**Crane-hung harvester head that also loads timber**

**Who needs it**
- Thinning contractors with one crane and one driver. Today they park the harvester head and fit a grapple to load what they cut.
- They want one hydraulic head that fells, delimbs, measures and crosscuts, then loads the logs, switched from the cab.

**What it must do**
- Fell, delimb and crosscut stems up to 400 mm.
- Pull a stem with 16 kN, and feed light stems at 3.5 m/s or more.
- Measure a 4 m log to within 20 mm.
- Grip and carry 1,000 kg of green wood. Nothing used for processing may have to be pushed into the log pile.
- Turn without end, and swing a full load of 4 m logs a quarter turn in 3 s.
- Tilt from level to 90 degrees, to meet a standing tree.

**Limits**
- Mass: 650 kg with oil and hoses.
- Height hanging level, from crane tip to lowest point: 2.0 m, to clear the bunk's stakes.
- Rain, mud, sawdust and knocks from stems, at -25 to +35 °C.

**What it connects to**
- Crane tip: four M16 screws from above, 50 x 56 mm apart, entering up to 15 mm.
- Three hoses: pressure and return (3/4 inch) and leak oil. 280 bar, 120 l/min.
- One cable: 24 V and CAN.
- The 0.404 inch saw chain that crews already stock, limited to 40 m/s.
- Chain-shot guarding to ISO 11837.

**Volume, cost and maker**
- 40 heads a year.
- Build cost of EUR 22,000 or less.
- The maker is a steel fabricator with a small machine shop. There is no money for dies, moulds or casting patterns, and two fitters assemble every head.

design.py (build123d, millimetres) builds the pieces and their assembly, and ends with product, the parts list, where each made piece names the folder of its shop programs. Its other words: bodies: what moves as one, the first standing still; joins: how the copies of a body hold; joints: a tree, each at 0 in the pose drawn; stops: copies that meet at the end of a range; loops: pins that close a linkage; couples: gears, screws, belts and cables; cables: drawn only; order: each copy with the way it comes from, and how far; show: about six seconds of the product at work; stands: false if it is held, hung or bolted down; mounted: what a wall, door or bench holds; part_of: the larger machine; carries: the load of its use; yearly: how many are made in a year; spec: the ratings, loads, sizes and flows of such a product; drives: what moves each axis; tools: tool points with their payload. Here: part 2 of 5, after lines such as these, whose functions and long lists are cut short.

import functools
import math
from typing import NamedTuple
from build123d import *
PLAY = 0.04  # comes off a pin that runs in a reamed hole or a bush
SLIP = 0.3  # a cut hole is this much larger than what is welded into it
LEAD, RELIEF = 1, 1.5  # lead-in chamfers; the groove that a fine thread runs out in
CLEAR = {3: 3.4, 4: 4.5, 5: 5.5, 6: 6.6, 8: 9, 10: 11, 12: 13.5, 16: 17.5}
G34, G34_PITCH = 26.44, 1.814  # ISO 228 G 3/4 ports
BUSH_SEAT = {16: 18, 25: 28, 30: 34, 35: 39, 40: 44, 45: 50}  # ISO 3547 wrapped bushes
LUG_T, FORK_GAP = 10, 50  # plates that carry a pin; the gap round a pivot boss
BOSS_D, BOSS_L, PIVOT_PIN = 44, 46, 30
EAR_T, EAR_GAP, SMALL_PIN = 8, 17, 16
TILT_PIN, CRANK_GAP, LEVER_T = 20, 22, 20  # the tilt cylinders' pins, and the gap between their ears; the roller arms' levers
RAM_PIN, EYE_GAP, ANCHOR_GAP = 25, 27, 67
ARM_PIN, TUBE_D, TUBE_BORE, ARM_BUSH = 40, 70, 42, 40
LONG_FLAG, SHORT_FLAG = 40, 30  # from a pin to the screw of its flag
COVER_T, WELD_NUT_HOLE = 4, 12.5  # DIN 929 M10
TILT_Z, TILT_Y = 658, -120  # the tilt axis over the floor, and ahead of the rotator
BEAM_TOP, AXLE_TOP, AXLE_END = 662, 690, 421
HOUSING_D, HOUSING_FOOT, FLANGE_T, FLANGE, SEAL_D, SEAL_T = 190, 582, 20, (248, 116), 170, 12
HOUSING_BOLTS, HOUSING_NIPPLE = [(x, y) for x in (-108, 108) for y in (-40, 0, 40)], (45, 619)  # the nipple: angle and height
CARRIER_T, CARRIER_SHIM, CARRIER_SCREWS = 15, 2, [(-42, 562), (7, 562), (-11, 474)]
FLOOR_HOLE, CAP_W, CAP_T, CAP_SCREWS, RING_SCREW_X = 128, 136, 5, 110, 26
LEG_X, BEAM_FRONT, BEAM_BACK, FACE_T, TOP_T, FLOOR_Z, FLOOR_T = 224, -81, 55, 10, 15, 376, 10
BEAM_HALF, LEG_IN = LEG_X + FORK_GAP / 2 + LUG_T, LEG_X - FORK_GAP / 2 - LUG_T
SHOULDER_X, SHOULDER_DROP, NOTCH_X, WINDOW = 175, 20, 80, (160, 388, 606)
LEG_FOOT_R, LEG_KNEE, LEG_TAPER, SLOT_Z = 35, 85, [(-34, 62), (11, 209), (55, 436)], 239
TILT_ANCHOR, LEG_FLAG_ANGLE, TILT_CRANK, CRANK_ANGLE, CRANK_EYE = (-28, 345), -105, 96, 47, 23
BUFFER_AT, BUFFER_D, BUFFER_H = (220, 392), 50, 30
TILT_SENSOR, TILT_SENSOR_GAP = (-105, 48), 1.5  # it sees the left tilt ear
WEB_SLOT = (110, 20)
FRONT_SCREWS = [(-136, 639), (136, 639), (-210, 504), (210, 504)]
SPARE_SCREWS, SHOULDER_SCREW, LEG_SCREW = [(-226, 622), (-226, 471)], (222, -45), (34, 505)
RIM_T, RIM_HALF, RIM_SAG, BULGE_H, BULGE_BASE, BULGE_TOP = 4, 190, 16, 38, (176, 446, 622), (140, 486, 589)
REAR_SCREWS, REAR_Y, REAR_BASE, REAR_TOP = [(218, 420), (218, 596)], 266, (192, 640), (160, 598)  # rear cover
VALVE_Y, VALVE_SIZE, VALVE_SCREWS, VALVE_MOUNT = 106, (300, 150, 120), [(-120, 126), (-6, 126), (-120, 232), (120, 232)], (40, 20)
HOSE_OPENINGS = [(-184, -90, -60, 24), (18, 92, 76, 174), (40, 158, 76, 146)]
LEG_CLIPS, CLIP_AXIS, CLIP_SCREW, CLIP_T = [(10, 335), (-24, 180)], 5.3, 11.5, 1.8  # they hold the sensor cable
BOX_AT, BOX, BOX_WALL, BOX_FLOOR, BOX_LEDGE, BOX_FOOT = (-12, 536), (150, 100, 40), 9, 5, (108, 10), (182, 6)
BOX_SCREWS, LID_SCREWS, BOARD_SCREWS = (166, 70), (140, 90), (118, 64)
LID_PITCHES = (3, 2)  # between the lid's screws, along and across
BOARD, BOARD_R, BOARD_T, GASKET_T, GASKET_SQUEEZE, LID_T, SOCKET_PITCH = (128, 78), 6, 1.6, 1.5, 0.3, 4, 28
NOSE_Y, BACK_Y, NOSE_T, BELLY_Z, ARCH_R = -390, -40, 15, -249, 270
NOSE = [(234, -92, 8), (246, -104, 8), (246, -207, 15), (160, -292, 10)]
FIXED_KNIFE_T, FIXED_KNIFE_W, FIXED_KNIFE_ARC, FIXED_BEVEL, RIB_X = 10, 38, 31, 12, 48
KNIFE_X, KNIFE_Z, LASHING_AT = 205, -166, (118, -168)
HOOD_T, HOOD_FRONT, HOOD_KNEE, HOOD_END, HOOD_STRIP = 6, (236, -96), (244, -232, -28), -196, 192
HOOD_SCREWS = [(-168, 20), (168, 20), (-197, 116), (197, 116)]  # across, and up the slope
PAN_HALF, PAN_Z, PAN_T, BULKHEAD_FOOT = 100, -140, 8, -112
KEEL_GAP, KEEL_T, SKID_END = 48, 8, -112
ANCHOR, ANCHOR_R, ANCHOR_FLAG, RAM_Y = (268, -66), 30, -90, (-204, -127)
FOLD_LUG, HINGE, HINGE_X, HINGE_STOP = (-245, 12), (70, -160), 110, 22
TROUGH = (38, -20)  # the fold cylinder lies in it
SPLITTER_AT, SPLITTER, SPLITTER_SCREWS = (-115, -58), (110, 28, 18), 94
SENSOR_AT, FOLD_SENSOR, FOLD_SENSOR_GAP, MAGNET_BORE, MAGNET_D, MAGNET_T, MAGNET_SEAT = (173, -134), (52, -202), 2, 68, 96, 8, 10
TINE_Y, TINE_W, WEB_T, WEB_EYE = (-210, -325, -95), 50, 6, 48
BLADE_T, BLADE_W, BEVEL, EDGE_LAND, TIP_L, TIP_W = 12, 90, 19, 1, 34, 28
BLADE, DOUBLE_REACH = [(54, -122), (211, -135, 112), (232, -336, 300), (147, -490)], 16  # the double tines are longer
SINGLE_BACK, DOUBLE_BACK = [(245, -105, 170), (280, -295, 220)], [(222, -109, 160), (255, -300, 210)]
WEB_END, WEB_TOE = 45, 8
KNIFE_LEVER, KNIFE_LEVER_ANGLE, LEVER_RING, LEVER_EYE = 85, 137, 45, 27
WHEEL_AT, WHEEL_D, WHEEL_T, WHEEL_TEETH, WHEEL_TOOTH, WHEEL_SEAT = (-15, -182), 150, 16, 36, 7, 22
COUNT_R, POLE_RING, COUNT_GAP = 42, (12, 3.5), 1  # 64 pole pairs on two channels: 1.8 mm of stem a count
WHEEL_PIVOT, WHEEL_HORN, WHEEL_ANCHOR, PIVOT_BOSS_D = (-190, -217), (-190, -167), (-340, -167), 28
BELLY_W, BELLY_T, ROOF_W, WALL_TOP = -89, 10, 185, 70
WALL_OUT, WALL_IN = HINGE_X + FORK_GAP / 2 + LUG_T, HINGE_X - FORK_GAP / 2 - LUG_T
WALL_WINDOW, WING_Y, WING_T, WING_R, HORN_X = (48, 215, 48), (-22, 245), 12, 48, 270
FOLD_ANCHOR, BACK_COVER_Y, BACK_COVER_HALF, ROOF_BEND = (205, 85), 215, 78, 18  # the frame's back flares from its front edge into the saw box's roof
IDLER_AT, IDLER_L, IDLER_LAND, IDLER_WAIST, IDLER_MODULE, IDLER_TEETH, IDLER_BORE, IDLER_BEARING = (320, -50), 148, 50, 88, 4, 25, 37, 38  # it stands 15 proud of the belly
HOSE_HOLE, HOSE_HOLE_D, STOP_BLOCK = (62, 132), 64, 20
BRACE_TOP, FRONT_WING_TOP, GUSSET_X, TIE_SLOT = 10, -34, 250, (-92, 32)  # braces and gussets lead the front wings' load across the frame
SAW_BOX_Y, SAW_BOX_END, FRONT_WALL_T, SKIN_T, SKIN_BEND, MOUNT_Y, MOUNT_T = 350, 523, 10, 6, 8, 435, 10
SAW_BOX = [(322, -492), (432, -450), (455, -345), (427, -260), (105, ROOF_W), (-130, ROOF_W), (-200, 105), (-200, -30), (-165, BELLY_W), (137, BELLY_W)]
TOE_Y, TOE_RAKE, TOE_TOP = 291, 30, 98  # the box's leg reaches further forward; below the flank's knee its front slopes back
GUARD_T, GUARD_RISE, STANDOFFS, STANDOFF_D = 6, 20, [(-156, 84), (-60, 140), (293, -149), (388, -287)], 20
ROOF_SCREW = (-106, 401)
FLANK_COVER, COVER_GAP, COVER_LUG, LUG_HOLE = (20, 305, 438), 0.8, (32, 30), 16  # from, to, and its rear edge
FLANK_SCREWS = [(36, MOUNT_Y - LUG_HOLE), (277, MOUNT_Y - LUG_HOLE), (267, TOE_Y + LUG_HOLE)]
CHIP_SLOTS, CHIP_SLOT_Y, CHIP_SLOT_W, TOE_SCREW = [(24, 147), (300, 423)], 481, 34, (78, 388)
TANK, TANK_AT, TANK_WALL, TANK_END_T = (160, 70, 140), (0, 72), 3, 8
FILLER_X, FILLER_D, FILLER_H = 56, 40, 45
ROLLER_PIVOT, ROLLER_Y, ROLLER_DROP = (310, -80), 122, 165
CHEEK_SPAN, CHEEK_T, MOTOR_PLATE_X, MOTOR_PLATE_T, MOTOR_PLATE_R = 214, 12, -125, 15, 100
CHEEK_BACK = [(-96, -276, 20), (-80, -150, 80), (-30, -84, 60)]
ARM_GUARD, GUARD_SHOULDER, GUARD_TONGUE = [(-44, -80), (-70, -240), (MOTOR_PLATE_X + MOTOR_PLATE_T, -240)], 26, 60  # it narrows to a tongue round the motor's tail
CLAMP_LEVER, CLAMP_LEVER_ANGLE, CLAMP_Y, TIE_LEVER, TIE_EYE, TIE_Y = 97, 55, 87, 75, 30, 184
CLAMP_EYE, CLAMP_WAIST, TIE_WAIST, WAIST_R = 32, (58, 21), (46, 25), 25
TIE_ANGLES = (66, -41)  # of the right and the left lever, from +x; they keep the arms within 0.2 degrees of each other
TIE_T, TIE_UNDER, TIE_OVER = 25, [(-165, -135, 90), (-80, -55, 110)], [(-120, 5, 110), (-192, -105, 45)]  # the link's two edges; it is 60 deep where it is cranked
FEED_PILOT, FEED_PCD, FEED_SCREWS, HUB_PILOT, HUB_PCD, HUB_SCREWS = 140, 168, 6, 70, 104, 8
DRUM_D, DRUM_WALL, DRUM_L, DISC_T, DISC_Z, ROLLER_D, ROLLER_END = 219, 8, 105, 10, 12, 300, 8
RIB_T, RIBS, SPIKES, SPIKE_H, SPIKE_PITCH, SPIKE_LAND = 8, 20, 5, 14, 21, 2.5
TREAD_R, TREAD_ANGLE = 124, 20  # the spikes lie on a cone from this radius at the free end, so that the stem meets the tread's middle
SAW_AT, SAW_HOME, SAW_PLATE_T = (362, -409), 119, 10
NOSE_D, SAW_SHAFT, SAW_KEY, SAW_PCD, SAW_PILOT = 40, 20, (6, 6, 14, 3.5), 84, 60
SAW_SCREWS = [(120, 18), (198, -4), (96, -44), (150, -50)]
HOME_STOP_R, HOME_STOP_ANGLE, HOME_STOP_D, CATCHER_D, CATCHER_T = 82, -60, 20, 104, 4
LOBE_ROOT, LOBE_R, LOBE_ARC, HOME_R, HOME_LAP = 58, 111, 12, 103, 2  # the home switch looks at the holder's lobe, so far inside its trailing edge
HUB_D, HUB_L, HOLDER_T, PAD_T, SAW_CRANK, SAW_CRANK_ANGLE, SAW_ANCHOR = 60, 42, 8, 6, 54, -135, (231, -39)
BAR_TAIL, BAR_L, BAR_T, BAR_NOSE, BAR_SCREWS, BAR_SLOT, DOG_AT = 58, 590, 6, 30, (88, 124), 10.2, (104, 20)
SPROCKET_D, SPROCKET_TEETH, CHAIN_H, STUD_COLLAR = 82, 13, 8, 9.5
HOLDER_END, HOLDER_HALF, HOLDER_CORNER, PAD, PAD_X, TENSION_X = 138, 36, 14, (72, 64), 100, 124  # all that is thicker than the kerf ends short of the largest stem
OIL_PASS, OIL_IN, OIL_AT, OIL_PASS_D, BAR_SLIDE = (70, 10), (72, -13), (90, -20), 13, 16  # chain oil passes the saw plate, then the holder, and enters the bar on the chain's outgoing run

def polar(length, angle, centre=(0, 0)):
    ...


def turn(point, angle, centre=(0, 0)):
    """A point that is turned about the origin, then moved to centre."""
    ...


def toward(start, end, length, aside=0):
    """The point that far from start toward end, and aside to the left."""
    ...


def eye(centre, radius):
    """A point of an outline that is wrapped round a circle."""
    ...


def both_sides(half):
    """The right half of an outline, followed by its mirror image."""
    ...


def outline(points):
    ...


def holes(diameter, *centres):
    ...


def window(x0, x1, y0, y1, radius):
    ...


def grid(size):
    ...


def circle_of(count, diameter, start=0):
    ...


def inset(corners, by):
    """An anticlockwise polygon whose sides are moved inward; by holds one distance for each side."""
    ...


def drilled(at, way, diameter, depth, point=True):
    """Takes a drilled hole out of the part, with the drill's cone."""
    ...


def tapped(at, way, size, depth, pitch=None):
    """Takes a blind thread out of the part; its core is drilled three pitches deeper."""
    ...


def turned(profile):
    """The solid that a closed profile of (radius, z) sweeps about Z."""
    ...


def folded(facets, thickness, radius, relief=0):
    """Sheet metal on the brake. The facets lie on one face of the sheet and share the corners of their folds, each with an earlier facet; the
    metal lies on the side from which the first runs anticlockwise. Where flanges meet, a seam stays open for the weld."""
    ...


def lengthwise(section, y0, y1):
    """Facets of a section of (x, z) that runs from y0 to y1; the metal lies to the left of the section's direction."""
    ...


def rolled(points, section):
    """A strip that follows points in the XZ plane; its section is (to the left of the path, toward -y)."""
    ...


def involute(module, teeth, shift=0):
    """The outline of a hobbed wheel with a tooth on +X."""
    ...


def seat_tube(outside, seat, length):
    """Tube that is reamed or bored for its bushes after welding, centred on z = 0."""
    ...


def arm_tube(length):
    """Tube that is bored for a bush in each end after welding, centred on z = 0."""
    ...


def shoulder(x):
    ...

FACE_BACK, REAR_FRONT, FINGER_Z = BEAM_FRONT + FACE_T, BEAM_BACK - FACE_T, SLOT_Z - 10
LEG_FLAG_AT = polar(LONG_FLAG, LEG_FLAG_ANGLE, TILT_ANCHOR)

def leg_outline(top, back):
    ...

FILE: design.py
def make_outer_leg():
    with BuildPart() as leg:
        with BuildSketch(Plane.YZ):
            add(leg_outline(shoulder(BEAM_HALF), BEAM_BACK))
            holes(PIVOT_PIN, (TILT_Y, 0))
            holes(TILT_PIN, TILT_ANCHOR)
            holes(10, LEG_FLAG_AT, LEG_SCREW)
            with Locations(*CARRIER_SCREWS):  # the motor carrier's screws and their key pass here
                SlotOverall(32, 20, rotation=90, mode=Mode.SUBTRACT)
        extrude(amount=LUG_T)
    return leg.part


BOX_HOLES = [(BOX_AT[0] + y, BOX_AT[1] + z) for z, y in grid(BOX_SCREWS)]
LEG_HOSE_HOLE = (18, 412)


def make_inner_leg():
    with BuildPart() as leg:
        with BuildSketch(Plane.YZ):
            add(leg_outline(shoulder(LEG_IN + LUG_T) - TOP_T * math.hypot(1, SHOULDER_DROP / (BEAM_HALF - SHOULDER_X)), REAR_FRONT))
            holes(PIVOT_PIN, (TILT_Y, 0))
            holes(TILT_PIN, TILT_ANCHOR)
            holes(CLEAR[12], *CARRIER_SCREWS)
            holes(6, *BOX_HOLES)
            holes(5, *((y - CLIP_SCREW, z) for y, z in LEG_CLIPS))
            holes(38, LEG_HOSE_HOLE)
            holes(12, TILT_SENSOR)
        extrude(amount=LUG_T)
    return leg.part


def make_beam_face():
    half = [(NOTCH_X, BEAM_TOP), (SHOULDER_X, BEAM_TOP), (BEAM_HALF, shoulder(BEAM_HALF), 8), (BEAM_HALF, FINGER_Z), (BEAM_HALF - LUG_T, FINGER_Z), (BEAM_HALF - LUG_T, SLOT_Z + 22, 24),
            (LEG_IN + LUG_T, SLOT_Z + 22, 24), (LEG_IN + LUG_T, FINGER_Z), (LEG_IN, FINGER_Z), (LEG_IN, FLOOR_Z, 6)]
    with BuildPart() as face:
        with BuildSketch(Plane.XZ):
            add(outline([*both_sides(half), *both_sides([(-NOTCH_X, WINDOW[2], 8), (-WINDOW[0], WINDOW[2], 20), (-WINDOW[0], WINDOW[1], 20)])]))
            holes(10, *FRONT_SCREWS, *SPARE_SCREWS, *both_sides([BUFFER_AT]))
        extrude(amount=-FACE_T)
    return face.part


def make_beam_back():
    with BuildPart() as strip:
        with BuildSketch(Plane.XZ):
            add(outline([(LEG_IN, FLOOR_Z), (BEAM_HALF - LUG_T, FLOOR_Z), *((x, shoulder(x)) for x in (BEAM_HALF - LUG_T, LEG_IN))]))
            holes(10, *REAR_SCREWS)
        extrude(amount=FACE_T / 2, both=True)
    return strip.part


SHOULDER = Plane((SHOULDER_SCREW[0], SHOULDER_SCREW[1], shoulder(SHOULDER_SCREW[0])), x_dir=(0, 1, 0), z_dir=(SHOULDER_DROP, 0, BEAM_HALF - SHOULDER_X))


def make_beam_top():
    end, bridge = BEAM_HALF - LUG_T, HOUSING_D / 2 + 34
    middle = [(x, y, BEAM_TOP) for x, y in both_sides([(100, bridge), (150, REAR_FRONT), (SHOULDER_X, REAR_FRONT), (SHOULDER_X, FACE_BACK)])]
    wings = [[(s * x, y, shoulder(x)) for x, y in ((SHOULDER_X, FACE_BACK), (SHOULDER_X, REAR_FRONT), (end, REAR_FRONT), (end, FACE_BACK))] for s in (1, -1)]
    with BuildPart() as top:
        add(folded([middle, *wings], TOP_T, 2 * TOP_T))
        with BuildSketch(Plane.XY.offset(BEAM_TOP)):
            Circle(HOUSING_D / 2 + SLIP)
            with Locations(*HOUSING_BOLTS):
                Circle(6)
        extrude(amount=-TOP_T, mode=Mode.SUBTRACT)
        drilled(SHOULDER.origin, -SHOULDER.z_dir, 10, TOP_T, point=False)
    return top.part


def make_beam_floor():
    with BuildPart() as floor:
        with BuildSketch():
            add(outline(both_sides([(LEG_IN, FACE_BACK), (LEG_IN, BEAM_BACK + 16), (REAR_TOP[0] + 3, REAR_Y + 3, 8)])))
            for opening in HOSE_OPENINGS:
                window(*opening, 14)
            holes(FLOOR_HOLE, (0, 0))
            holes(8, *grid((CAP_SCREWS, CAP_SCREWS)))
        extrude(amount=FLOOR_T)
        with Locations(*(Plane((x, y, 0), z_dir=(0, 0, -1)) for x, y in VALVE_SCREWS)):  # flush, to clear the raised saw box
            CounterSinkHole(CLEAR[10] / 2, 11.2, counter_sink_angle=90)
    return floor.part


LEG_WEB_FOOT, LEG_WEB_L = toward(LEG_TAPER[1], (REAR_FRONT, FLOOR_Z + 4), 10, 1), FLOOR_Z - LEG_TAPER[1][1] - 10
LEG_WEB_SLOPE = math.degrees(math.atan2(FLOOR_Z + 4 - LEG_TAPER[1][1], REAR_FRONT - LEG_TAPER[1][0]))


def make_leg_web():
    with BuildPart() as web:
        with BuildSketch():
            Rectangle(FORK_GAP, LEG_WEB_L, align=(Align.CENTER, Align.MIN))
            with Locations((0, LEG_WEB_L / 2 - 8)):  # the cylinder's nipple and hoses are reached through it
                SlotOverall(*WEB_SLOT, rotation=90, mode=Mode.SUBTRACT)
        extrude(amount=WEB_T)
    return web.part


def make_cover_rim():
    ear = FRONT_SCREWS[3]
    half = [(NOTCH_X, BEAM_TOP - 2), (SHOULDER_X - 5, BEAM_TOP - 2), (RIM_HALF, BEAM_TOP - 20, 10), (RIM_HALF, ear[1] + 24, 8), eye(ear, 16), (RIM_HALF, ear[1] - 24, 8), (RIM_HALF, FLOOR_Z, 6)]
    opening = [(-NOTCH_X, WINDOW[2], 8), (-WINDOW[0], WINDOW[2], 20), (-WINDOW[0], BULGE_BASE[1] + 12, 20)]
    with BuildPart() as rim:
        with BuildSketch(Plane.XZ):
            add(outline([*half, (0, FLOOR_Z - 2 * RIM_SAG, 1000), *both_sides(half)[len(half):], *both_sides(opening)]))
            holes(CLEAR[10], *FRONT_SCREWS)
        extrude(amount=RIM_T)
    return rim.part


def make_cover_bulge():
    top, base = ([(-x, y, z0), (x, y, z0), (x, y, z1), (-x, y, z1)] for (x, z0, z1), y in ((BULGE_TOP, -BULGE_H), (BULGE_BASE, 0)))
    flanges = [[top[k - 1], top[k], base[k], base[k - 1]] for k in range(4)]
    scoop = lambda x, part: (x, -BULGE_H * part, BULGE_BASE[2] + (BULGE_TOP[2] - BULGE_BASE[2]) * part)  # clears the rotator's housing
    flanges[3][3:3] = [scoop(-NOTCH_X, 0), scoop(-34, 0.4), scoop(34, 0.4), scoop(NOTCH_X, 0)]
    with BuildPart() as bulge:
        add(folded([top, *flanges], COVER_T, COVER_T))
    return bulge.part


def make_rear_cover():
    foot, depth = FLOOR_Z + FLOOR_T + 1, REAR_Y - BEAM_BACK
    back, base = ([(x, y, foot), (-x, y, foot), (-x, y, z), (x, y, z)] for (x, z), y in ((REAR_TOP, depth), (REAR_BASE, 0)))
    scoop = lambda x, y: (x, y, REAR_BASE[1] + (REAR_TOP[1] - REAR_BASE[1]) * y / depth)
    roof = [back[2], back[3], base[3], scoop(NOTCH_X + 8, 0), scoop(40, 44), scoop(-40, 44), scoop(-NOTCH_X - 8, 0), base[2]]
    walls = [[back[a], back[b], base[b], base[a]] for a, b in ((1, 2), (3, 0))]
    feet = [[base[a], base[b], (side * (BEAM_HALF - 16), 0, base[b][2]), (side * (BEAM_HALF - 16), 0, base[a][2])] for a, b, side in ((1, 2, -1), (3, 0, 1))]
    with BuildPart() as cover:
        add(folded([back, *walls, roof, *feet], COVER_T, COVER_T))
        with BuildSketch(Plane.XZ):
            with Locations(*both_sides(REAR_SCREWS)):
                Circle(CLEAR[10] / 2)
        extrude(amount=-COVER_T, mode=Mode.SUBTRACT)
    return cover.part


# ======== control module
BOX_ROOM = BOX[0] - 2 * BOX_WALL, BOX[1] - 2 * BOX_WALL
SOCKETS = [(SOCKET_PITCH * (k - 1.5), 0) for k in range(4)]
LID_HOLES = [(LID_SCREWS[0] * (i / LID_PITCHES[0] - 0.5), LID_SCREWS[1] * (k / LID_PITCHES[1] - 0.5)) for i in range(LID_PITCHES[0] + 1) for k in range(LID_PITCHES[1] + 1)
             if i in (0, LID_PITCHES[0]) or k in (0, LID_PITCHES[1])]


def make_module_box():
    with BuildPart() as box:
        with BuildSketch():
            RectangleRounded(BOX_FOOT[0], BOX[1], 6)
            holes(CLEAR[6], *grid(BOX_SCREWS))
        extrude(amount=BOX_FOOT[1])
        with BuildSketch():
            RectangleRounded(*BOX[:2], 6)
        extrude(amount=BOX[2])
        for length, floor in (BOX_ROOM[0], BOX_LEDGE[1]), (BOX_LEDGE[0], BOX_FLOOR):
            with BuildSketch(Plane.XY.offset(floor)):
                RectangleRounded(length, BOX_ROOM[1], 7)
            extrude(amount=BOX[2], mode=Mode.SUBTRACT)
        for x, y in LID_HOLES:
            tapped((x, y, BOX[2]), (0, 0, -1), 4, 9)
        for x, y in grid(BOARD_SCREWS):
            tapped((x, y, BOX_LEDGE[1]), (0, 0, -1), 3, 6)
    return box.part


def make_module_gasket():
    with BuildPart() as gasket:
        with BuildSketch():
            RectangleRounded(*BOX[:2], 6)
            RectangleRounded(*BOX_ROOM, 7, mode=Mode.SUBTRACT)
            holes(CLEAR[4], *LID_HOLES)
        extrude(amount=GASKET_T)
    return gasket.part


def make_module_lid():
    with BuildPart() as lid:
        with BuildSketch():
            RectangleRounded(*BOX[:2], 6)
            holes(CLEAR[4], *LID_HOLES)
            holes(16, *SOCKETS)  # M16 x 1.5 for M12 panel sockets, IEC 61076-2-101
        extrude(amount=LID_T)
    return lid.part


def make_control_board():
    """It is dipped in lacquer after its test."""
    with BuildPart() as board:
        with BuildSketch():
            RectangleRounded(*BOARD, BOARD_R)
            holes(3.2, *grid(BOARD_SCREWS))
        extrude(amount=BOARD_T)
    return board.part


# ======== front body
ARCH_CENTRE, NOSE_BACK = (0, BELLY_Z - ARCH_R), NOSE_Y + NOSE_T
PIVOTS = both_sides([(KNIFE_X, KNIFE_Z)])


def make_nose_plate():
    with BuildPart() as nose:
        with BuildSketch(Plane.XZ):
            add(outline(both_sides([*NOSE, polar(ARCH_R, 90 - FIXED_KNIFE_ARC - 0.1, ARCH_CENTRE)])))
            with BuildSketch(mode=Mode.SUBTRACT):  # the fixed knife's seat
                with Locations(ARCH_CENTRE):
                    Circle(ARCH_R + FIXED_KNIFE_T + 0.1)
                Polygon(ARCH_CENTRE, *both_sides([polar(2 * ARCH_R, 90 - FIXED_KNIFE_ARC - 0.1, ARCH_CENTRE)]), align=None, mode=Mode.INTERSECT)
            holes(ARM_PIN, *PIVOTS)
        extrude(amount=-NOSE_T)
    return nose.part


def make_fixed_knife():
    """Rolled about Z, with its edge toward +Z."""
    with BuildPart() as knife:
        with BuildSketch(Plane.XZ.rotated((0, 0, -FIXED_KNIFE_ARC))):
            Polygon((ARCH_R, 0), (ARCH_R + FIXED_KNIFE_T, 0), (ARCH_R + FIXED_KNIFE_T, FIXED_KNIFE_W - FIXED_BEVEL), (ARCH_R + EDGE_LAND, FIXED_KNIFE_W), (ARCH_R, FIXED_KNIFE_W), align=None)
        revolve(axis=Axis.Z, revolution_arc=2 * FIXED_KNIFE_ARC)
    return knife.part


def make_knife_rib():
    with BuildPart() as rib:
        with BuildSketch():
            add(outline([(0, 0), (46, 0), (46, 4), (10, 14, 10), (0, 14)]))
        extrude(amount=LUG_T / 2, both=True)
    return rib.part


WHEEL_NOTCH = WHEEL_AT[1] + WHEEL_D / 2 + 15


def make_rear_plate():
    top, foot = HOOD_KNEE[2] - HOOD_T, BELLY_Z + KEEL_T
    with BuildPart() as plate:
        with BuildSketch(Plane.XZ):
            add(outline(both_sides([(HOOD_KNEE[0], top), eye((KNIFE_X, KNIFE_Z), 42), (135, foot, 20), (KEEL_GAP / 2, foot), (KEEL_GAP / 2, WHEEL_NOTCH, 20)])))
            holes(2 * TROUGH[0], (0, TROUGH[1]))
            holes(ARM_PIN, *PIVOTS)
            holes(12, *both_sides([SENSOR_AT]))
            holes(32, WHEEL_HOSE_AT)
            holes(6, *((SPLITTER_AT[0] + side * SPLITTER_SCREWS / 2, SPLITTER_AT[1]) for side in (-1, 1)))
        extrude(amount=-NOSE_T)
    return plate.part


SLOPE_ANGLE = math.degrees(math.atan2(HOOD_KNEE[2] - HOOD_FRONT[1], HOOD_KNEE[1] - NOSE_BACK))
SLOPE = Pos(0, NOSE_BACK, HOOD_FRONT[1]) * Rot(SLOPE_ANGLE, 0, 0)


def hood_height(y):
    return min(HOOD_FRONT[1] + (y - NOSE_BACK) * math.tan(math.radians(SLOPE_ANGLE)), HOOD_KNEE[2])


def under_hood(y):
    return hood_height(y) - HOOD_T / math.cos(math.radians(SLOPE_ANGLE * (y < HOOD_KNEE[1])))


def make_hood():
    half, knee, top = HOOD_KNEE
    deck = [(x, y, top) for x, y in both_sides([(76, HOOD_END), (100, knee + 8), (HOOD_STRIP - 24, knee + 8), (HOOD_STRIP, HOOD_END), (HOOD_STRIP, BACK_Y + NOSE_T),
                                                (half, BACK_Y + NOSE_T), (half, knee)])]
    slope = both_sides([(half, knee, top), (HOOD_FRONT[0], NOSE_BACK, HOOD_FRONT[1])])
    with BuildPart() as hood:
        add(folded([deck, slope], HOOD_T, 2 * HOOD_T))
        with BuildSketch(Plane(SLOPE)):
            with Locations(*both_sides([(105, 68)])):
                RectangleRounded(84, 70, 15)
            with Locations(*HOOD_SCREWS):
                Circle(WELD_NUT_HOLE / 2)
        extrude(amount=-HOOD_T, mode=Mode.SUBTRACT)
    return hood.part


def make_hood_cover():
    lugs = ANCHOR_GAP / 2 + LUG_T + 8
    with BuildPart() as cover:
        with BuildSketch():
            add(outline(both_sides([(204, 5, 8), (216, 134, 8), (lugs, 134, 6), (lugs, 54, 6)])))
            holes(CLEAR[10], *HOOD_SCREWS)
        extrude(amount=COVER_T)
    return cover.part


BULKHEAD_Y = [RAM_Y[0] - ANCHOR_GAP / 2 - LUG_T, RAM_Y[0] + ANCHOR_GAP / 2, RAM_Y[1] + ANCHOR_GAP / 2]
ANCHOR_SCREW = polar(LONG_FLAG, ANCHOR_FLAG, ANCHOR)


def bulkhead(y, anchors, flagged):
    """Carries the knife cylinders' anchors on the sides listed, and a flag's screw on one."""
    top = under_hood(y) - 0.1
    corners = []
    for side in (1, -1):
        lug = [(HOOD_KNEE[0] + 1, top), eye(ANCHOR, ANCHOR_R), *([eye(ANCHOR_SCREW, 16)] if side == flagged else [])]
        half = [*(lug if side in anchors else [(HOOD_FRONT[0], top)]), (HOOD_FRONT[0] - 8 * (side == flagged), BULKHEAD_FOOT), (135, BULKHEAD_FOOT, 20), (PAN_HALF, PAN_Z)]
        corners += [(side * x, *rest) for x, *rest in half[::side]]
    with BuildPart() as plate:
        with BuildSketch(Plane.XZ):
            add(outline(corners))
            holes(RAM_PIN, *((side * ANCHOR[0], ANCHOR[1]) for side in anchors))
            if y > HOOD_KNEE[1]:
                holes(2 * TROUGH[0] - 10, (0, TROUGH[1]))
            if flagged:
                holes(10, (flagged * ANCHOR_SCREW[0], ANCHOR_SCREW[1]))
            if y == BULKHEAD_Y[2]:
                window(-14, 14, PAN_Z - 20, PAN_Z + 14, 6)  # the measuring wheel rises into it
        extrude(amount=-LUG_T)
    return plate.part


def make_front_bulkhead():
    return bulkhead(BULKHEAD_Y[0], [1], 1)


def make_middle_bulkhead():
    return bulkhead(BULKHEAD_Y[1], [1, -1], 0)


def make_rear_bulkhead():
    return bulkhead(BULKHEAD_Y[2], [-1], -1)


def hood_wall(foot, thickness):
    with BuildPart() as wall:
        with BuildSketch(Plane.YZ):
            add(outline([(NOSE_BACK, foot), (BULKHEAD_Y[0], foot), *((y, under_hood(y) - 0.1) for y in (BULKHEAD_Y[0], NOSE_BACK))]))
        extrude(amount=thickness)
    return wall.part


def make_side_wall():
    return hood_wall(BULKHEAD_FOOT - 2, EAR_T)


def make_hood_rib():
    """It stands under a fold lug, and takes its load to the belly pan."""
    return hood_wall(PAN_Z, LUG_T)


DRAIN_AT, WHEEL_HOSE_AT = (64, -310), (52, -172)


def make_belly_pan():
    with BuildPart() as pan:
        with BuildSketch():
            add(outline(both_sides([(PAN_HALF, NOSE_BACK), (PAN_HALF, BACK_Y), (KEEL_GAP / 2, BACK_Y), (KEEL_GAP / 2, WHEEL_AT[0] - WHEEL_D / 2 - 12, 12)])))
            holes(30, DRAIN_AT)
        extrude(amount=-PAN_T)
    return pan.part


def make_keel_plate():
    with BuildPart() as keel:
        with BuildSketch(Plane.YZ):
            add(outline([(NOSE_BACK, BELLY_Z + KEEL_T), (BACK_Y, BELLY_Z + KEEL_T), (BACK_Y, PAN_Z - PAN_T), (NOSE_BACK, PAN_Z - PAN_T)]))
            holes(SMALL_PIN, WHEEL_PIVOT, WHEEL_ANCHOR)
            with Locations((WHEEL_ANCHOR[0] + 68, WHEEL_ANCHOR[1])):  # for the cylinder's hoses
                SlotOverall(72, 22, mode=Mode.SUBTRACT)
        extrude(amount=KEEL_T)
    return keel.part


def make_keel_skid():
    with BuildPart() as skid:
        with BuildSketch():
            Rectangle(KEEL_GAP + KEEL_T, SKID_END - NOSE_BACK, align=(Align.CENTER, Align.MIN))
        extrude(amount=KEEL_T)
    return skid.part


CRANK_AT = polar(TILT_CRANK, CRANK_ANGLE)


def make_tilt_ear():
    deck, back = HOOD_KNEE[2], BACK_Y + NOSE_T
    with BuildPart() as ear:
        with BuildSketch(Plane.YZ):
            add(outline([(-204, deck), (back, deck), (back, -124), (back + 8, -124), (40, -24, 40), eye(CRANK_AT, CRANK_EYE), (-8, 37, 40), (-66, 5, 150), (-204, deck + 5)]))
            holes(BOSS_D + SLIP, (0, 0))
            holes(TILT_PIN, CRANK_AT)
        extrude(amount=EAR_T)
    return ear.part


FOLD_SCREW = polar(LONG_FLAG, -150, FOLD_LUG)


def make_fold_lug():
    foot = lambda y: (y, hood_height(y) + 0.1)
    with BuildPart() as lug:
        with BuildSketch(Plane.YZ):
            add(outline([foot(-322), foot(HOOD_KNEE[1]), foot(-188), (-188, HOOD_KNEE[2] + 5), eye(FOLD_LUG, ANCHOR_R), (-322, hood_height(-322) + 14)]))
            holes(RAM_PIN, FOLD_LUG)
            holes(10, FOLD_SCREW)
        extrude(amount=LUG_T)
    return lug.part


def make_hinge_lug():
    """Its heel meets the folding frame's belly plate and stop block, and takes the feed force."""
    back, stop = BACK_Y + NOSE_T, HINGE[0] - HINGE_STOP - 0.1
    with BuildPart() as lug:
        with BuildSketch(Plane.YZ):
            add(outline([(back, BELLY_Z + KEEL_T), (stop, BELLY_Z), (stop, BELLY_Z + 30), eye(HINGE, 34), (back, -84)]))
            holes(BOSS_D + SLIP, HINGE)
            holes(12, FOLD_SENSOR)
        extrude(amount=EAR_T)
    return lug.part


# ======== knife arms
KNIFE_TUBE_L, KNIFE_TUBE_Y = BACK_Y - NOSE_BACK - 2, (BACK_Y + NOSE_BACK) / 2
KNIFE_NIPPLE_Y = (TINE_Y[0] + TINE_Y[1]) / 2  # between the tines; the grease fills the room round the pin, and leaves through both bushes


def make_knife_tube():
    with BuildPart() as tube:
        add(arm_tube(KNIFE_TUBE_L))
        with BuildSketch(Plane.XY.offset(KNIFE_TUBE_L / 2)):  # the magnet ring's seat
            Circle(TUBE_D)
            holes(MAGNET_BORE, (0, 0))
        extrude(amount=-MAGNET_SEAT, mode=Mode.SUBTRACT)
        drilled((TUBE_D / 2, 0, KNIFE_NIPPLE_Y - KNIFE_TUBE_Y), (-1, 0, 0), 8, TUBE_D / 2, point=False)  # M8 x 1 for the nipple
    return tube.part


def blade_path(reach):
    return [*BLADE[:-1], toward(BLADE[-1], BLADE[-2], -reach)]


def blade_tip(reach):
    """The plane of the straight end, with x toward the point."""
    (x0, z0, _), (x, z) = blade_path(reach)[-2:]
    return Plane((x, 0, z), x_dir=(x - x0, 0, z - z0), z_dir=(z0 - z, 0, x - x0))


def blade(reach, bevel=BEVEL):
    half = [(-BLADE_T, BLADE_W / 2), *([(EDGE_LAND - BLADE_T, BLADE_W / 2)] if bevel else []), (0, BLADE_W / 2 - bevel)]
    with BuildPart() as strip:
        add(rolled(blade_path(reach), [*half, *((x, -y) for x, y in reversed(half))]))
        with BuildSketch(blade_tip(reach)):  # the point
            for side in (-1, 1):
                add(outline([(0, side * TIP_W / 2), (0, side * BLADE_W / 2), (-TIP_L, side * BLADE_W / 2)]))
        extrude(amount=2 * BLADE_T, both=True, mode=Mode.SUBTRACT)
    return strip.part


def make_single_blade():
    return blade(0)


def make_double_blade():
    return blade(DOUBLE_REACH)


WEB_TIP, HEEL = toward(BLADE[-1], BLADE[-2], WEB_END, -0.1), toward(BLADE[0], BLADE[1], 4, 0.1)


def back_line(back):
    """The outer edge of a tine's webs, from the eye to the toe."""
    rise = math.degrees(math.atan2(back[0][1], back[0][0]) + math.acos(WEB_EYE / math.hypot(*back[0][:2])))
    return [polar(WEB_EYE, rise), *back, toward(BLADE[-1], BLADE[-2], WEB_END, -WEB_TOE)]


def tine_web(back):
    seat = [(x + 0.1, y + 0.1 * (k == 0), r + 0.1) for k, (x, y, r) in enumerate(BLADE[1:3])]
    with BuildPart() as web:
        with BuildSketch(Plane.XZ):
            add(outline([eye((0, 0), WEB_EYE), HEEL, *seat, WEB_TIP, *back_line(back)[:0:-1]]))
            holes(TUBE_D + SLIP, (0, 0))
        extrude(amount=WEB_T / 2, both=True)
    return web.part


def tine_back(back):
    with BuildPart() as strip:
        add(rolled(back_line(back), [(0, -TINE_W / 2), (WEB_T, -TINE_W / 2), (WEB_T, TINE_W / 2), (0, TINE_W / 2)]))
    return strip.part


def make_single_web():
    return tine_web(SINGLE_BACK)


def make_double_web():
    return tine_web(DOUBLE_BACK)


def make_single_back():
    return tine_back(SINGLE_BACK)


def make_double_back():
    return tine_back(DOUBLE_BACK)


THROAT = (-15, -38), (HEEL[0] - 1, HEEL[1] + 5)


def make_tine_throat():
    with BuildPart() as throat:
        with BuildSketch():
            Rectangle(math.dist(*THROAT), TINE_W - 2 * WEB_T, align=(Align.MIN, Align.CENTER))
        extrude(amount=WEB_T)
    return throat.part


def lever(length, radius, thickness, waist=None, screw=False):
    flank = [(*waist, WAIST_R)] if waist else []
    with BuildPart() as plate:
        with BuildSketch(Plane.XZ):
            add(outline([eye((0, 0), LEVER_RING), *((x, -y, r) for x, y, r in flank), eye((length, 0), radius), *flank]))
            holes(TUBE_D + SLIP, (0, 0))
            holes(RAM_PIN, (length, 0))
            if screw:
                holes(10, (length - SHORT_FLAG, 0))
        extrude(amount=thickness / 2, both=True)
    return plate.part


def make_knife_lever():
    return lever(KNIFE_LEVER, LEVER_EYE, LUG_T)


# ======== measuring unit: the arm's pieces lie about its pivot
ARM_WHEEL, ARM_HORN = ((y - WHEEL_PIVOT[0], z - WHEEL_PIVOT[1]) for y, z in (WHEEL_AT, WHEEL_HORN))
ARM_SENSOR = polar(COUNT_R, 20, ARM_WHEEL)


def make_wheel_arm():
    with BuildPart() as arm:
        with BuildSketch(Plane.YZ):
            add(outline([eye((0, 0), 21), (60, 2, 60), eye(ARM_WHEEL, 20), eye(ARM_SENSOR, 14), (60, 38, 60), eye(ARM_HORN, 17)]))
            holes(PIVOT_BOSS_D + SLIP, (0, 0))
            holes(SMALL_PIN, ARM_WHEEL, ARM_HORN)
            holes(12, ARM_SENSOR)
        extrude(amount=EAR_T)
    return arm.part


def make_wheel_boss():
    return seat_tube(PIVOT_BOSS_D, BUSH_SEAT[SMALL_PIN], KEEL_GAP - 1)


def wheel_blank():
    step = 360 / WHEEL_TEETH
    tooth = [(WHEEL_D / 2 - WHEEL_TOOTH, -0.42), (WHEEL_D / 2, -0.05), (WHEEL_D / 2, 0.05), (WHEEL_D / 2 - WHEEL_TOOTH, 0.42)]
    with BuildPart() as wheel:
        with BuildSketch():
            Polygon(*(polar(r, step * (k + part)) for k in range(WHEEL_TEETH) for r, part in tooth), align=None)
            holes(WHEEL_SEAT, (0, 0))
        extrude(amount=WHEEL_T / 2, both=True)
    return wheel.part


def make_measuring_wheel():
    with BuildPart() as wheel:
        add(wheel_blank())
        with BuildSketch(Plane.XY.offset(WHEEL_T / 2)):  # the pole ring lies flush in it
            Circle(COUNT_R + POLE_RING[0] / 2)
            holes(2 * COUNT_R - POLE_RING[0], (0, 0))
        extrude(amount=-POLE_RING[1], mode=Mode.SUBTRACT)
    return wheel.part


# ======== folding frame
DECK = BELLY_W + BELLY_T
IDLER_D = IDLER_MODULE * (IDLER_TEETH + 2)
IDLER_ROOM = IDLER_D / 2 + 5
TANK_Y, TOE_FRONT, EAVES = SAW_BOX_Y + FRONT_WALL_T + TANK[1] / 2, TOE_Y - SKIN_T, SAW_BOX[6][1]


def flank_x(height):
    (x0, z0), (x1, z1) = SAW_BOX[3:5]
    return x0 + (x1 - x0) * (height - z0) / (z1 - z0)


def back_section(y):
    """The outside of the frame's back at y, from the right eaves over the top to the left."""
    def along(x, front):
        return front + (x - front) * (y - BACK_COVER_Y) / (SAW_BOX_Y - BACK_COVER_Y)
    right, left = along(SAW_BOX[4][0], BACK_COVER_HALF), along(SAW_BOX[5][0], -BACK_COVER_HALF)
    mitre = flank_x(EAVES) - BACK_COVER_HALF - (SAW_BOX[4][0] - BACK_COVER_HALF) * (TOE_Y - BACK_COVER_Y) / (SAW_BOX_Y - BACK_COVER_Y)
    return [(right + mitre, EAVES), (right, ROOF_W), (left, ROOF_W), (left + SAW_BOX[6][0] - SAW_BOX[5][0], EAVES)]


def make_frame_wall():
    with BuildPart() as wall:
        with BuildSketch(Plane.YZ):
            add(outline([(WING_Y[0], DECK), (SAW_BOX_Y, DECK), (SAW_BOX_Y, WALL_TOP), (36, WALL_TOP, 30), eye((0, 0), LEG_FOOT_R)]))
            holes(PIVOT_PIN, (0, 0), IDLER_AT)
            window(*WALL_WINDOW[:2], 2 * DECK, WALL_WINDOW[2], 24)  # the clamp cylinder and the tie link pass here
        extrude(amount=LUG_T)
    return wall.part

def make_frame_belly():
    front, (ahead, behind) = -HINGE_STOP, WING_Y
    half = [(40, 22, 15), (40, front), (WALL_OUT - 6, front), (WALL_OUT + 6, front - 26, 10), (HORN_X - 50, front - 26, 20), (HORN_X, front - 8), (HORN_X, ahead), (WALL_OUT, ahead),
            (WALL_OUT, behind + WING_T), (HORN_X, behind + WING_T), (HORN_X, behind + WING_T + 10), (HORN_X - 20, TOE_FRONT), (WALL_OUT, TOE_FRONT), (WALL_OUT, SAW_BOX_Y),
            (WALL_IN, SAW_BOX_Y), (WALL_IN, IDLER_AT[0] - IDLER_ROOM, 6)]
    with BuildPart() as belly:
        with BuildSketch():
            add(outline(both_sides(half)))
            window(-2 * WALL_OUT, TIE_SLOT[0], TIE_Y - TIE_SLOT[1] / 2, TIE_Y + TIE_SLOT[1] / 2, 8)  # the tie link dips through it
        extrude(amount=BELLY_T)
    return belly.part


def brace(width):
    with BuildPart() as plate:
        with BuildSketch(Plane.XZ):
            Rectangle(width, BRACE_TOP - DECK, align=(Align.CENTER, Align.MIN))
        extrude(amount=LUG_T)
    return plate.part


def make_frame_brace():
    return brace(2 * WALL_IN)


def make_fork_brace():
    return brace(FORK_GAP)


def make_wing_gusset():
    with BuildPart() as gusset:
        with BuildSketch():
            back = WING_Y[0] + WING_T
            add(outline([(WALL_OUT, back), (GUSSET_X, back), (GUSSET_X, back + 6), (WALL_OUT + 6, WALL_WINDOW[0]), (WALL_OUT, WALL_WINDOW[0])]))
        extrude(amount=LUG_T / 2, both=True)
    return gusset.part


def make_stop_block():
    with BuildPart() as block:
        with BuildSketch():
            Rectangle(FORK_GAP - 1, STOP_BLOCK, align=(Align.CENTER, Align.MIN))
        extrude(amount=STOP_BLOCK)
    return block.part


def wing(top):
    with BuildPart() as plate:
        with BuildSketch(Plane.XZ):
            add(outline([(WALL_OUT, BELLY_W - 6), (250, -150, 12), (296, -150, 12), (300, -127), eye(ROLLER_PIVOT, WING_R), (WALL_OUT, top)]))
            holes(ARM_PIN, ROLLER_PIVOT)
        extrude(amount=WING_T / 2, both=True)
    return plate.part


def make_front_wing():
    return wing(FRONT_WING_TOP)


def make_rear_wing():
    return wing(WALL_TOP - 25)


def make_frame_bulkhead():
    right, top_right, top_left, left = inset(back_section(WING_Y[1]), [SKIN_T + 0.3, SKIN_T, SKIN_T + 0.3, 0])
    foot = [(WALL_IN, DECK), (WALL_IN, WALL_TOP), (WALL_OUT, WALL_TOP)]
    with BuildPart() as plate:
        with BuildSketch(Plane.XZ):
            add(outline([*foot, right, (*top_right, ROOF_BEND + 2), (*top_left, ROOF_BEND + 2), left, *both_sides(foot)[3:]]))
            holes(HOSE_HOLE_D, *both_sides([HOSE_HOLE]))
        extrude(amount=-LUG_T)
    return plate.part


def make_frame_lug():
    with BuildPart() as lug:
        with BuildSketch(Plane.YZ):
            add(outline([(WING_Y[1], FOLD_ANCHOR[1] - 55), (WING_Y[1], FOLD_ANCHOR[1] + 55), eye(FOLD_ANCHOR, LEVER_EYE)]))
            holes(RAM_PIN, FOLD_ANCHOR)
        extrude(amount=LUG_T)
    return lug.part


def make_frame_back():
    """Its top lies flush with the saw box's roof; its flanges stop short of the roof and the flank, for the weld."""
    front, mitre, rear = ([(x, y, w) for x, w in back_section(y)] for y in (BACK_COVER_Y, TOE_Y - 2, SAW_BOX_Y - 2))
    top = [front[2], rear[2], (SAW_BOX[5][0], SAW_BOX_Y, ROOF_W), (SAW_BOX[4][0], SAW_BOX_Y, ROOF_W), rear[1], front[1]]
    with BuildPart() as back:
        add(folded([top, [front[1], rear[1], mitre[0], front[0]], [front[2], rear[2], rear[3], front[3]]], SKIN_T, ROOF_BEND))
    return back.part


IDLER_SHOULDER = IDLER_L / 2 - 1 - IDLER_BEARING
IDLER_END = [(IDLER_BORE / 2 - 1, IDLER_SHOULDER), (IDLER_BORE / 2, IDLER_SHOULDER), (IDLER_BORE / 2, IDLER_L / 2 - 0.5), (IDLER_BORE / 2 + 0.5, IDLER_L / 2), (IDLER_D / 2, IDLER_L / 2),
             (IDLER_D / 2, IDLER_L / 2 - IDLER_LAND), (IDLER_WAIST / 2, IDLER_L / 2 - IDLER_LAND)]
IDLER = [*IDLER_END, *((r, -z) for r, z in reversed(IDLER_END))]


def make_idler():
    with BuildPart() as idler:
        add(turned(IDLER))
        with BuildSketch():  # flutes
            add(involute(IDLER_MODULE, IDLER_TEETH))
        extrude(amount=IDLER_L, both=True, mode=Mode.INTERSECT)
    return idler.part


# ======== saw box
FLANK_WAY = Vector(SAW_BOX[4][0] - SAW_BOX[3][0], 0, SAW_BOX[4][1] - SAW_BOX[3][1]).normalized()
FLANK = Plane((SAW_BOX[3][0], 0, SAW_BOX[3][1]), x_dir=-FLANK_WAY, z_dir=Vector(0, 1, 0).cross(FLANK_WAY))  # x runs down the slope
ROOF = Plane.XY.offset(ROOF_W)
TOE_AT, TOE_OUT = (Vector(x, TOE_SCREW[1], z) for x, z in (toward(*SAW_BOX[1:3], TOE_SCREW[0], -out) for out in (0, 1)))
TOE = Plane(TOE_AT, z_dir=TOE_OUT - TOE_AT)  # a screw shuts the drain in the box's toe


def on_flank(points, *radius):
    return [(-up, y, *radius) for up, y in points]


def below_knee(point):
    return (Vector(point[0], 0, point[1]) - FLANK.origin).dot(FLANK.x_dir)


def toe_front(point, more=0):
    """The point of the box's section where it meets the toe plate."""
    return point[0], TOE_Y + max(below_knee(point), 0) * math.tan(math.radians(TOE_RAKE)) + more, point[1]


# the toe plate's fold runs from the flank's knee to this point of the floor
TOE_FOLD = toward(SAW_BOX[9], SAW_BOX[0], math.dist(SAW_BOX[9], SAW_BOX[0]) * below_knee(SAW_BOX[9]) / (below_knee(SAW_BOX[9]) - below_knee(SAW_BOX[0])))
BOX_INSIDE = inset(SAW_BOX, [SKIN_T] * len(SAW_BOX))
BOX_CORNERS = [(*corner, (ROOF_BEND if k in (5, 6) else SKIN_BEND) + 1) for k, corner in enumerate(BOX_INSIDE[:-1])]


def make_box_front():
    """It leaves the way into the box's leg open for the hoses."""
    side = TANK_AT[0] + TANK[0] / 2 + TANK_END_T
    shoulder = toward(BOX_INSIDE[4], BOX_INSIDE[3], 36)
    with BuildPart() as wall:
        with BuildSketch(Plane.XZ):
            add(outline([(WALL_OUT, BOX_INSIDE[8][1]), (WALL_OUT, WALL_TOP), (side, WALL_TOP, 12), (side, shoulder[1], 12), shoulder, *BOX_CORNERS[4:]]))
            window(-WALL_IN - 2, WALL_IN + 2, BELLY_W - 20, IDLER_AT[1] + IDLER_ROOM, 6)
        extrude(amount=-FRONT_WALL_T)
    return wall.part


def make_toe_plate():
    upper = [SAW_BOX[3], (flank_x(TOE_TOP), TOE_TOP), (WALL_OUT, TOE_TOP), (WALL_OUT, BELLY_W), SAW_BOX[9], TOE_FOLD]
    with BuildPart() as toe:
        add(folded([[toe_front(corner) for corner in facet] for facet in (upper, [TOE_FOLD, *SAW_BOX[:4]])], SKIN_T, SKIN_BEND))
    return toe.part


def cover_room(gap):
    start, end, rear = FLANK_COVER
    return outline(on_flank([(start + gap, TOE_Y + gap), (end - gap, TOE_Y + gap)]) + on_flank([(end - gap, rear - gap), (start + gap, rear - gap)], 8 - gap))


def make_box_flank():
    """Its lower end wraps round the sprocket and reaches 16 past the chain's plane, so that a broken chain meets welded plate."""
    ridge = toward(SAW_BOX[4], SAW_BOX[3], 4)
    front, rear = [toe_front(corner, 0.1) for corner in SAW_BOX[:4]], [(x, SAW_BOX_END, w) for x, w in SAW_BOX[:4]]
    slope = [front[3], toe_front((flank_x(EAVES), EAVES), 0.1), (ridge[0], SAW_BOX_Y, ridge[1]), (ridge[0], SAW_BOX_END, ridge[1]), rear[3]]
    with BuildPart() as flank:
        add(folded([*([front[k], front[k + 1], rear[k + 1], rear[k]] for k in range(3)), slope], SKIN_T, SKIN_BEND))
        with BuildSketch(FLANK):
            add(cover_room(0))
            for start, end in CHIP_SLOTS:  # sawdust leaves here
                with Locations((-(start + end) / 2, CHIP_SLOT_Y)):
                    SlotOverall(end - start, CHIP_SLOT_W)
        extrude(amount=-SKIN_T, mode=Mode.SUBTRACT)
        drilled(TOE.origin, -TOE.z_dir, 10, SKIN_T, point=False)
    return flank.part


def make_flank_cover():
    """It lies flush in the flank, over the saw motor's hoses."""
    with BuildPart() as cover:
        with BuildSketch():
            add(cover_room(COVER_GAP))
            holes(CLEAR[10], *on_flank(FLANK_SCREWS))
        extrude(amount=-SKIN_T)
    return cover.part


def make_cover_lug():
    with BuildPart() as lug:
        with BuildSketch():
            add(outline(both_sides([(COVER_LUG[0] / 2, -LUG_HOLE), (COVER_LUG[0] / 2, COVER_LUG[1] - LUG_HOLE, 10)])))
            holes(10, (0, 0))
        extrude(amount=-LUG_T)
    return lug.part


def make_box_roof():
    section = [toward(SAW_BOX[4], SAW_BOX[5], 3), *SAW_BOX[5:7], toward(SAW_BOX[7], SAW_BOX[6], 2)]
    with BuildPart() as roof:
        add(folded(lengthwise(section, SAW_BOX_Y, SAW_BOX_END), SKIN_T, ROOF_BEND))
        with BuildSketch(ROOF):
            with Locations((TANK_AT[0] + FILLER_X, TANK_Y)):
                Circle((FILLER_D + 1) / 2)
            with Locations(ROOF_SCREW):
                Circle(10 / 2)
        extrude(amount=-SKIN_T, mode=Mode.SUBTRACT)
    return roof.part


def make_box_floor():
    end, back = toward(SAW_BOX[0], SAW_BOX[9], SKIN_T + 0.2), MOUNT_Y + MOUNT_T
    *facets, leg = lengthwise([toward(SAW_BOX[7], SAW_BOX[8], 2), *SAW_BOX[8:], end], SAW_BOX_Y, back)
    leg[1:2] = [toe_front(SAW_BOX[9], 0.1), toe_front(toward(TOE_FOLD, SAW_BOX[9], 3), 0.1), toe_front(end, 0.9)]
    with BuildPart() as floor:
        add(folded([*facets, leg], SKIN_T, SKIN_BEND))
        with BuildSketch(Plane.XY.offset(BELLY_W)):
            with Locations((0, SAW_BOX_Y)):
                RectangleRounded(2 * (WALL_IN + 5), 2 * (IDLER_AT[0] + IDLER_ROOM - SAW_BOX_Y), 6)
        extrude(amount=SKIN_T, mode=Mode.SUBTRACT)
    return floor.part


on_saw = lambda point: turn(point, SAW_HOME, SAW_AT)
SAW_BOLTS = circle_of(4, SAW_PCD, 45)


def make_saw_wall():
    with BuildPart() as wall:
        with BuildSketch(Plane.XZ):
            add(outline([*BOX_CORNERS, (*BOX_INSIDE[-1], SKIN_BEND + SKIN_T - 1)]))
            add(outline([eye(SAW_AT, 52), eye(on_saw((46, 0)), 46)]), mode=Mode.SUBTRACT)  # the motor passes through
            holes(10, *map(on_saw, SAW_SCREWS))
            holes(24, on_saw(HOME_AT))
            holes(34, on_saw((268, -20)))  # hoses to the swing cylinder
            holes(150, (72, 50), (-90, 20))
        extrude(amount=-MOUNT_T)
    return wall.part


GUARD_Y = SAW_BOX_END + GUARD_RISE


def make_saw_guard():
    base, top = ([(x, y, w) for x, w in inset(SAW_BOX, [by] * 7 + [0] * 3)] for by, y in ((SKIN_T - 1, 0), (SKIN_T - 1 + GUARD_RISE, GUARD_RISE)))
    with BuildPart() as guard:
        add(folded([top[::-1], *([top[k], top[k + 1], base[k + 1], base[k]] for k in range(7))], GUARD_T, 2 * GUARD_T + 2, relief=2))
        with BuildSketch(Plane.XZ.offset(-GUARD_RISE)):
            with Locations(*STANDOFFS):
                Circle(CLEAR[10] / 2)
            with Locations(SAW_AT):  # the sprocket's screw is reached through it
                Circle(22)
        extrude(amount=-GUARD_T, mode=Mode.SUBTRACT)
    return guard.part


STANDOFF_L = GUARD_Y - MOUNT_Y - MOUNT_T


def make_guard_standoff():
    with BuildPart() as standoff:
        with BuildSketch():
            Circle(STANDOFF_D / 2)
        extrude(amount=STANDOFF_L)
        tapped((0, 0, STANDOFF_L), (0, 0, -1), 10, 16)
    return standoff.part


def make_oil_tank():
    with BuildPart() as tank:
        with BuildSketch(Plane.YZ):
            RectangleRounded(*TANK[1:], 2 * TANK_WALL)
            RectangleRounded(TANK[1] - 2 * TANK_WALL, TANK[2] - 2 * TANK_WALL, TANK_WALL, mode=Mode.SUBTRACT)
        extrude(amount=TANK[0] / 2, both=True)
        drilled((FILLER_X, 0, TANK[2] / 2), (0, 0, -1), 24, TANK_WALL, point=False)
    return tank.part


PUMP_Z = -46


def tank_end(outlet):
    with BuildPart() as end:
        with BuildSketch(Plane.YZ):
            RectangleRounded(TANK[1] - 2, TANK[2] - 2, 2 * TANK_WALL)
            if outlet:
                holes(16, (0, PUMP_Z))  # M16 x 1.5 for the pump
        extrude(amount=TANK_END_T)
    return end.part


def make_tank_end():
    return tank_end(False)


def make_tank_outlet():
    return tank_end(True)


def make_filler_neck():
    with BuildPart() as neck:
        with BuildSketch():
            Circle(FILLER_D / 2)
            holes(G34, (0, 0))
        extrude(amount=FILLER_H)
    return neck.part


# ======== roller arms and rollers
ROLLER_TUBE_L = WING_Y[1] - WING_Y[0] - WING_T - 2
ROLLER_TUBE_Y = (WING_Y[0] + WING_T + WING_Y[1]) / 2


def make_roller_tube():
    return arm_tube(ROLLER_TUBE_L)


def make_arm_cheek():
    with BuildPart() as cheek:
        with BuildSketch(Plane.XZ):
            add(outline([eye((0, 0), LEVER_RING), (MOTOR_PLATE_X - 4, -96, 12), (MOTOR_PLATE_X - 4, -276, 8), *CHEEK_BACK]))
            holes(TUBE_D + SLIP, (0, 0))
        extrude(amount=CHEEK_T / 2, both=True)
    return cheek.part


FEED_BOLTS = circle_of(FEED_SCREWS, FEED_PCD)


def make_motor_plate():
    with BuildPart() as plate:
        with BuildSketch(Plane.YZ):
            add(outline([(CHEEK_SPAN / 2, -104), (CHEEK_SPAN / 2, 48), eye((0, 0), MOTOR_PLATE_R), (-CHEEK_SPAN / 2, 48), (-CHEEK_SPAN / 2, -104)]))
            holes(FEED_PILOT + SLIP, (0, 0))
            holes(12, *FEED_BOLTS)
        extrude(amount=MOTOR_PLATE_T)
    return plate.part


def make_arm_guard():
    back, tongue = lengthwise(ARM_GUARD, -GUARD_TONGUE / 2, GUARD_TONGUE / 2)
    top, shoulder, neck = ARM_GUARD[0], toward(*ARM_GUARD[:2], GUARD_SHOULDER), toward(*ARM_GUARD[1::-1], GUARD_SHOULDER)
    edge = [(top[0], CHEEK_SPAN / 2, top[1]), (shoulder[0], CHEEK_SPAN / 2, shoulder[1]), (neck[0], GUARD_TONGUE / 2, neck[1])]
    with BuildPart() as guard:
        add(folded([[*((x, -y, z) for x, y, z in edge), *back[1:3], *edge[::-1]], tongue], SKIN_T, SKIN_BEND))
    return guard.part


def make_clamp_lever():
    return lever(CLAMP_LEVER, CLAMP_EYE, LEVER_T, CLAMP_WAIST, screw=True)


def make_tie_lever():
    return lever(TIE_LEVER, TIE_EYE, LEVER_T, TIE_WAIST)


TIE_RIGHT = polar(TIE_LEVER, TIE_ANGLES[0], ROLLER_PIVOT)
TIE_LEFT = polar(TIE_LEVER, TIE_ANGLES[1], (-ROLLER_PIVOT[0], ROLLER_PIVOT[1]))


def make_tie_link():
    """Keeps the roller arms symmetrical; it is cranked to pass over the belly and under the left pivot."""
    with BuildPart() as link:
        with BuildSketch(Plane.XZ):
            add(outline([eye(TIE_LEFT, TIE_EYE), *TIE_UNDER, eye(TIE_RIGHT, TIE_EYE), *TIE_OVER]))
            holes(BUSH_SEAT[RAM_PIN], TIE_LEFT, TIE_RIGHT)
        extrude(amount=TIE_T / 2, both=True)
    return link.part


def make_roller_drum():
    with BuildPart() as drum:
        with BuildSketch():
            Circle(DRUM_D / 2)
            holes(DRUM_D - 2 * DRUM_WALL, (0, 0))
        extrude(amount=DRUM_L)
    return drum.part


HUB_BOLTS = circle_of(HUB_SCREWS, HUB_PCD)


def make_roller_disc():
    with BuildPart() as disc:
        with BuildSketch():
            Circle(DRUM_D / 2 - DRUM_WALL - SLIP / 2)
            holes(HUB_PILOT + SLIP, (0, 0))
            holes(CLEAR[12], *HUB_BOLTS)
        extrude(amount=DISC_T)
    return disc.part


def make_roller_rib():
    """A row of spikes; x is the radius and z runs along the drum."""
    front, drum = 3 - ROLLER_END, DRUM_D / 2
    tips = [(min(TREAD_R + k * SPIKE_PITCH * math.tan(math.radians(TREAD_ANGLE)), ROLLER_D / 2), front + 3 + k * SPIKE_PITCH) for k in range(SPIKES)]
    roots = [((r + following) / 2 - SPIKE_H, z + SPIKE_PITCH / 2) for (r, z), (following, _) in zip(tips, tips[1:] + tips[-1:])]
    spikes = [(r, z + side * SPIKE_LAND / 2) for pair in zip(tips, roots) for r, z in pair for side in (-1, 1)]
    with BuildPart() as rib:
        with BuildSketch(Plane.XZ):
            add(outline([(drum, DRUM_L), (drum, 0), (drum - DRUM_WALL, 0), (drum - DRUM_WALL, front), (TREAD_R - 6, front), *spikes[:-1], (drum + 4, DRUM_L)]))
        extrude(amount=RIB_T / 2, both=True)
    return rib.part


# ======== saw
SAW_CRANK_AT = polar(SAW_CRANK, SAW_CRANK_ANGLE)
BAR_BOLTS = [(x, 0) for x in BAR_SCREWS]
HOME_STOP = polar(HOME_STOP_R, HOME_STOP_ANGLE)
LOBE_ANGLE = HOME_STOP_ANGLE + math.degrees(math.asin((HOME_STOP_D / 2 + 0.02) / HOME_STOP_R))
HOME_AT = turn((HOME_R, HOME_LAP), LOBE_ANGLE)


def make_saw_plate():
    with BuildPart() as plate:
        with BuildSketch(Plane.XZ):
            add(outline([eye((0, 0), 56), eye(HOME_STOP, 20), eye(HOME_AT, 15), (80, -63, 10), eye(SAW_SCREWS[3], 19), eye(SAW_ANCHOR, 19), eye(SAW_SCREWS[1], 17), eye(SAW_SCREWS[0], 17)]))
            holes(SAW_PILOT + SLIP, (0, 0))
            holes(CLEAR[8], *SAW_BOLTS)
            holes(12, HOME_AT)
            holes(OIL_PASS_D, OIL_PASS)
            holes(SMALL_PIN + SLIP, SAW_ANCHOR)
            holes(HOME_STOP_D + SLIP, HOME_STOP)
        extrude(amount=SAW_PLATE_T)
        with Locations(*(Plane((x, 0, z), z_dir=(0, 1, 0)) for x, z in SAW_SCREWS)):
            CounterSinkHole(CLEAR[10] / 2, 11.2, counter_sink_angle=90)
    return plate.part


HOME_STOP_L = SAW_PLATE_T + HUB_L


def make_home_stop():
    """The cylinder parks the holder's lobe against it."""
    with BuildPart() as stop:
        with BuildSketch():
            Circle(HOME_STOP_D / 2)
        extrude(amount=HOME_STOP_L)
    return stop.part


STUD_GROOVE = STUD_COLLAR + EAR_GAP - 1
STUD = [(0, STUD_GROOVE + 3.4), (SMALL_PIN / 2 - 0.6, STUD_GROOVE + 3.4), ((SMALL_PIN - PLAY) / 2, STUD_GROOVE + 2.8), ((SMALL_PIN - PLAY) / 2, STUD_GROOVE + 1.1), (7.6, STUD_GROOVE + 1.1), (7.6, STUD_GROOVE),
        ((SMALL_PIN - PLAY) / 2, STUD_GROOVE), ((SMALL_PIN - PLAY) / 2, STUD_COLLAR), (11, STUD_COLLAR), (11, 0), (SMALL_PIN / 2, 0), (SMALL_PIN / 2, -6), (SMALL_PIN / 2 - LEAD, -7), (0, -7)]


def make_saw_stud():
    return turned(STUD)


def make_holder_hub():
    return seat_tube(HUB_D, BUSH_SEAT[NOSE_D], HUB_L)


def dog_slot():
    with Locations(DOG_AT):
        SlotCenterToCenter(BAR_SLIDE, 10.6, mode=Mode.SUBTRACT)


def make_bar_holder():
    lobe = [(*polar(LOBE_ROOT, LOBE_ANGLE), 8), (*polar(LOBE_R, LOBE_ANGLE), 2), (*polar(LOBE_R, LOBE_ANGLE + LOBE_ARC), 10)]
    with BuildPart() as holder:
        with BuildSketch(Plane.XZ):
            add(outline([eye((0, 0), 39), eye(SAW_CRANK_AT, 15), *lobe, *((HOLDER_END, side * HOLDER_HALF, HOLDER_CORNER) for side in (-1, 1))]))
            holes(HUB_D + SLIP, (0, 0))
            holes(SMALL_PIN + SLIP, SAW_CRANK_AT)
            holes(WELD_NUT_HOLE, *BAR_BOLTS)
            holes(6, OIL_IN)
            dog_slot()
        extrude(amount=HOLDER_T)
    return holder.part
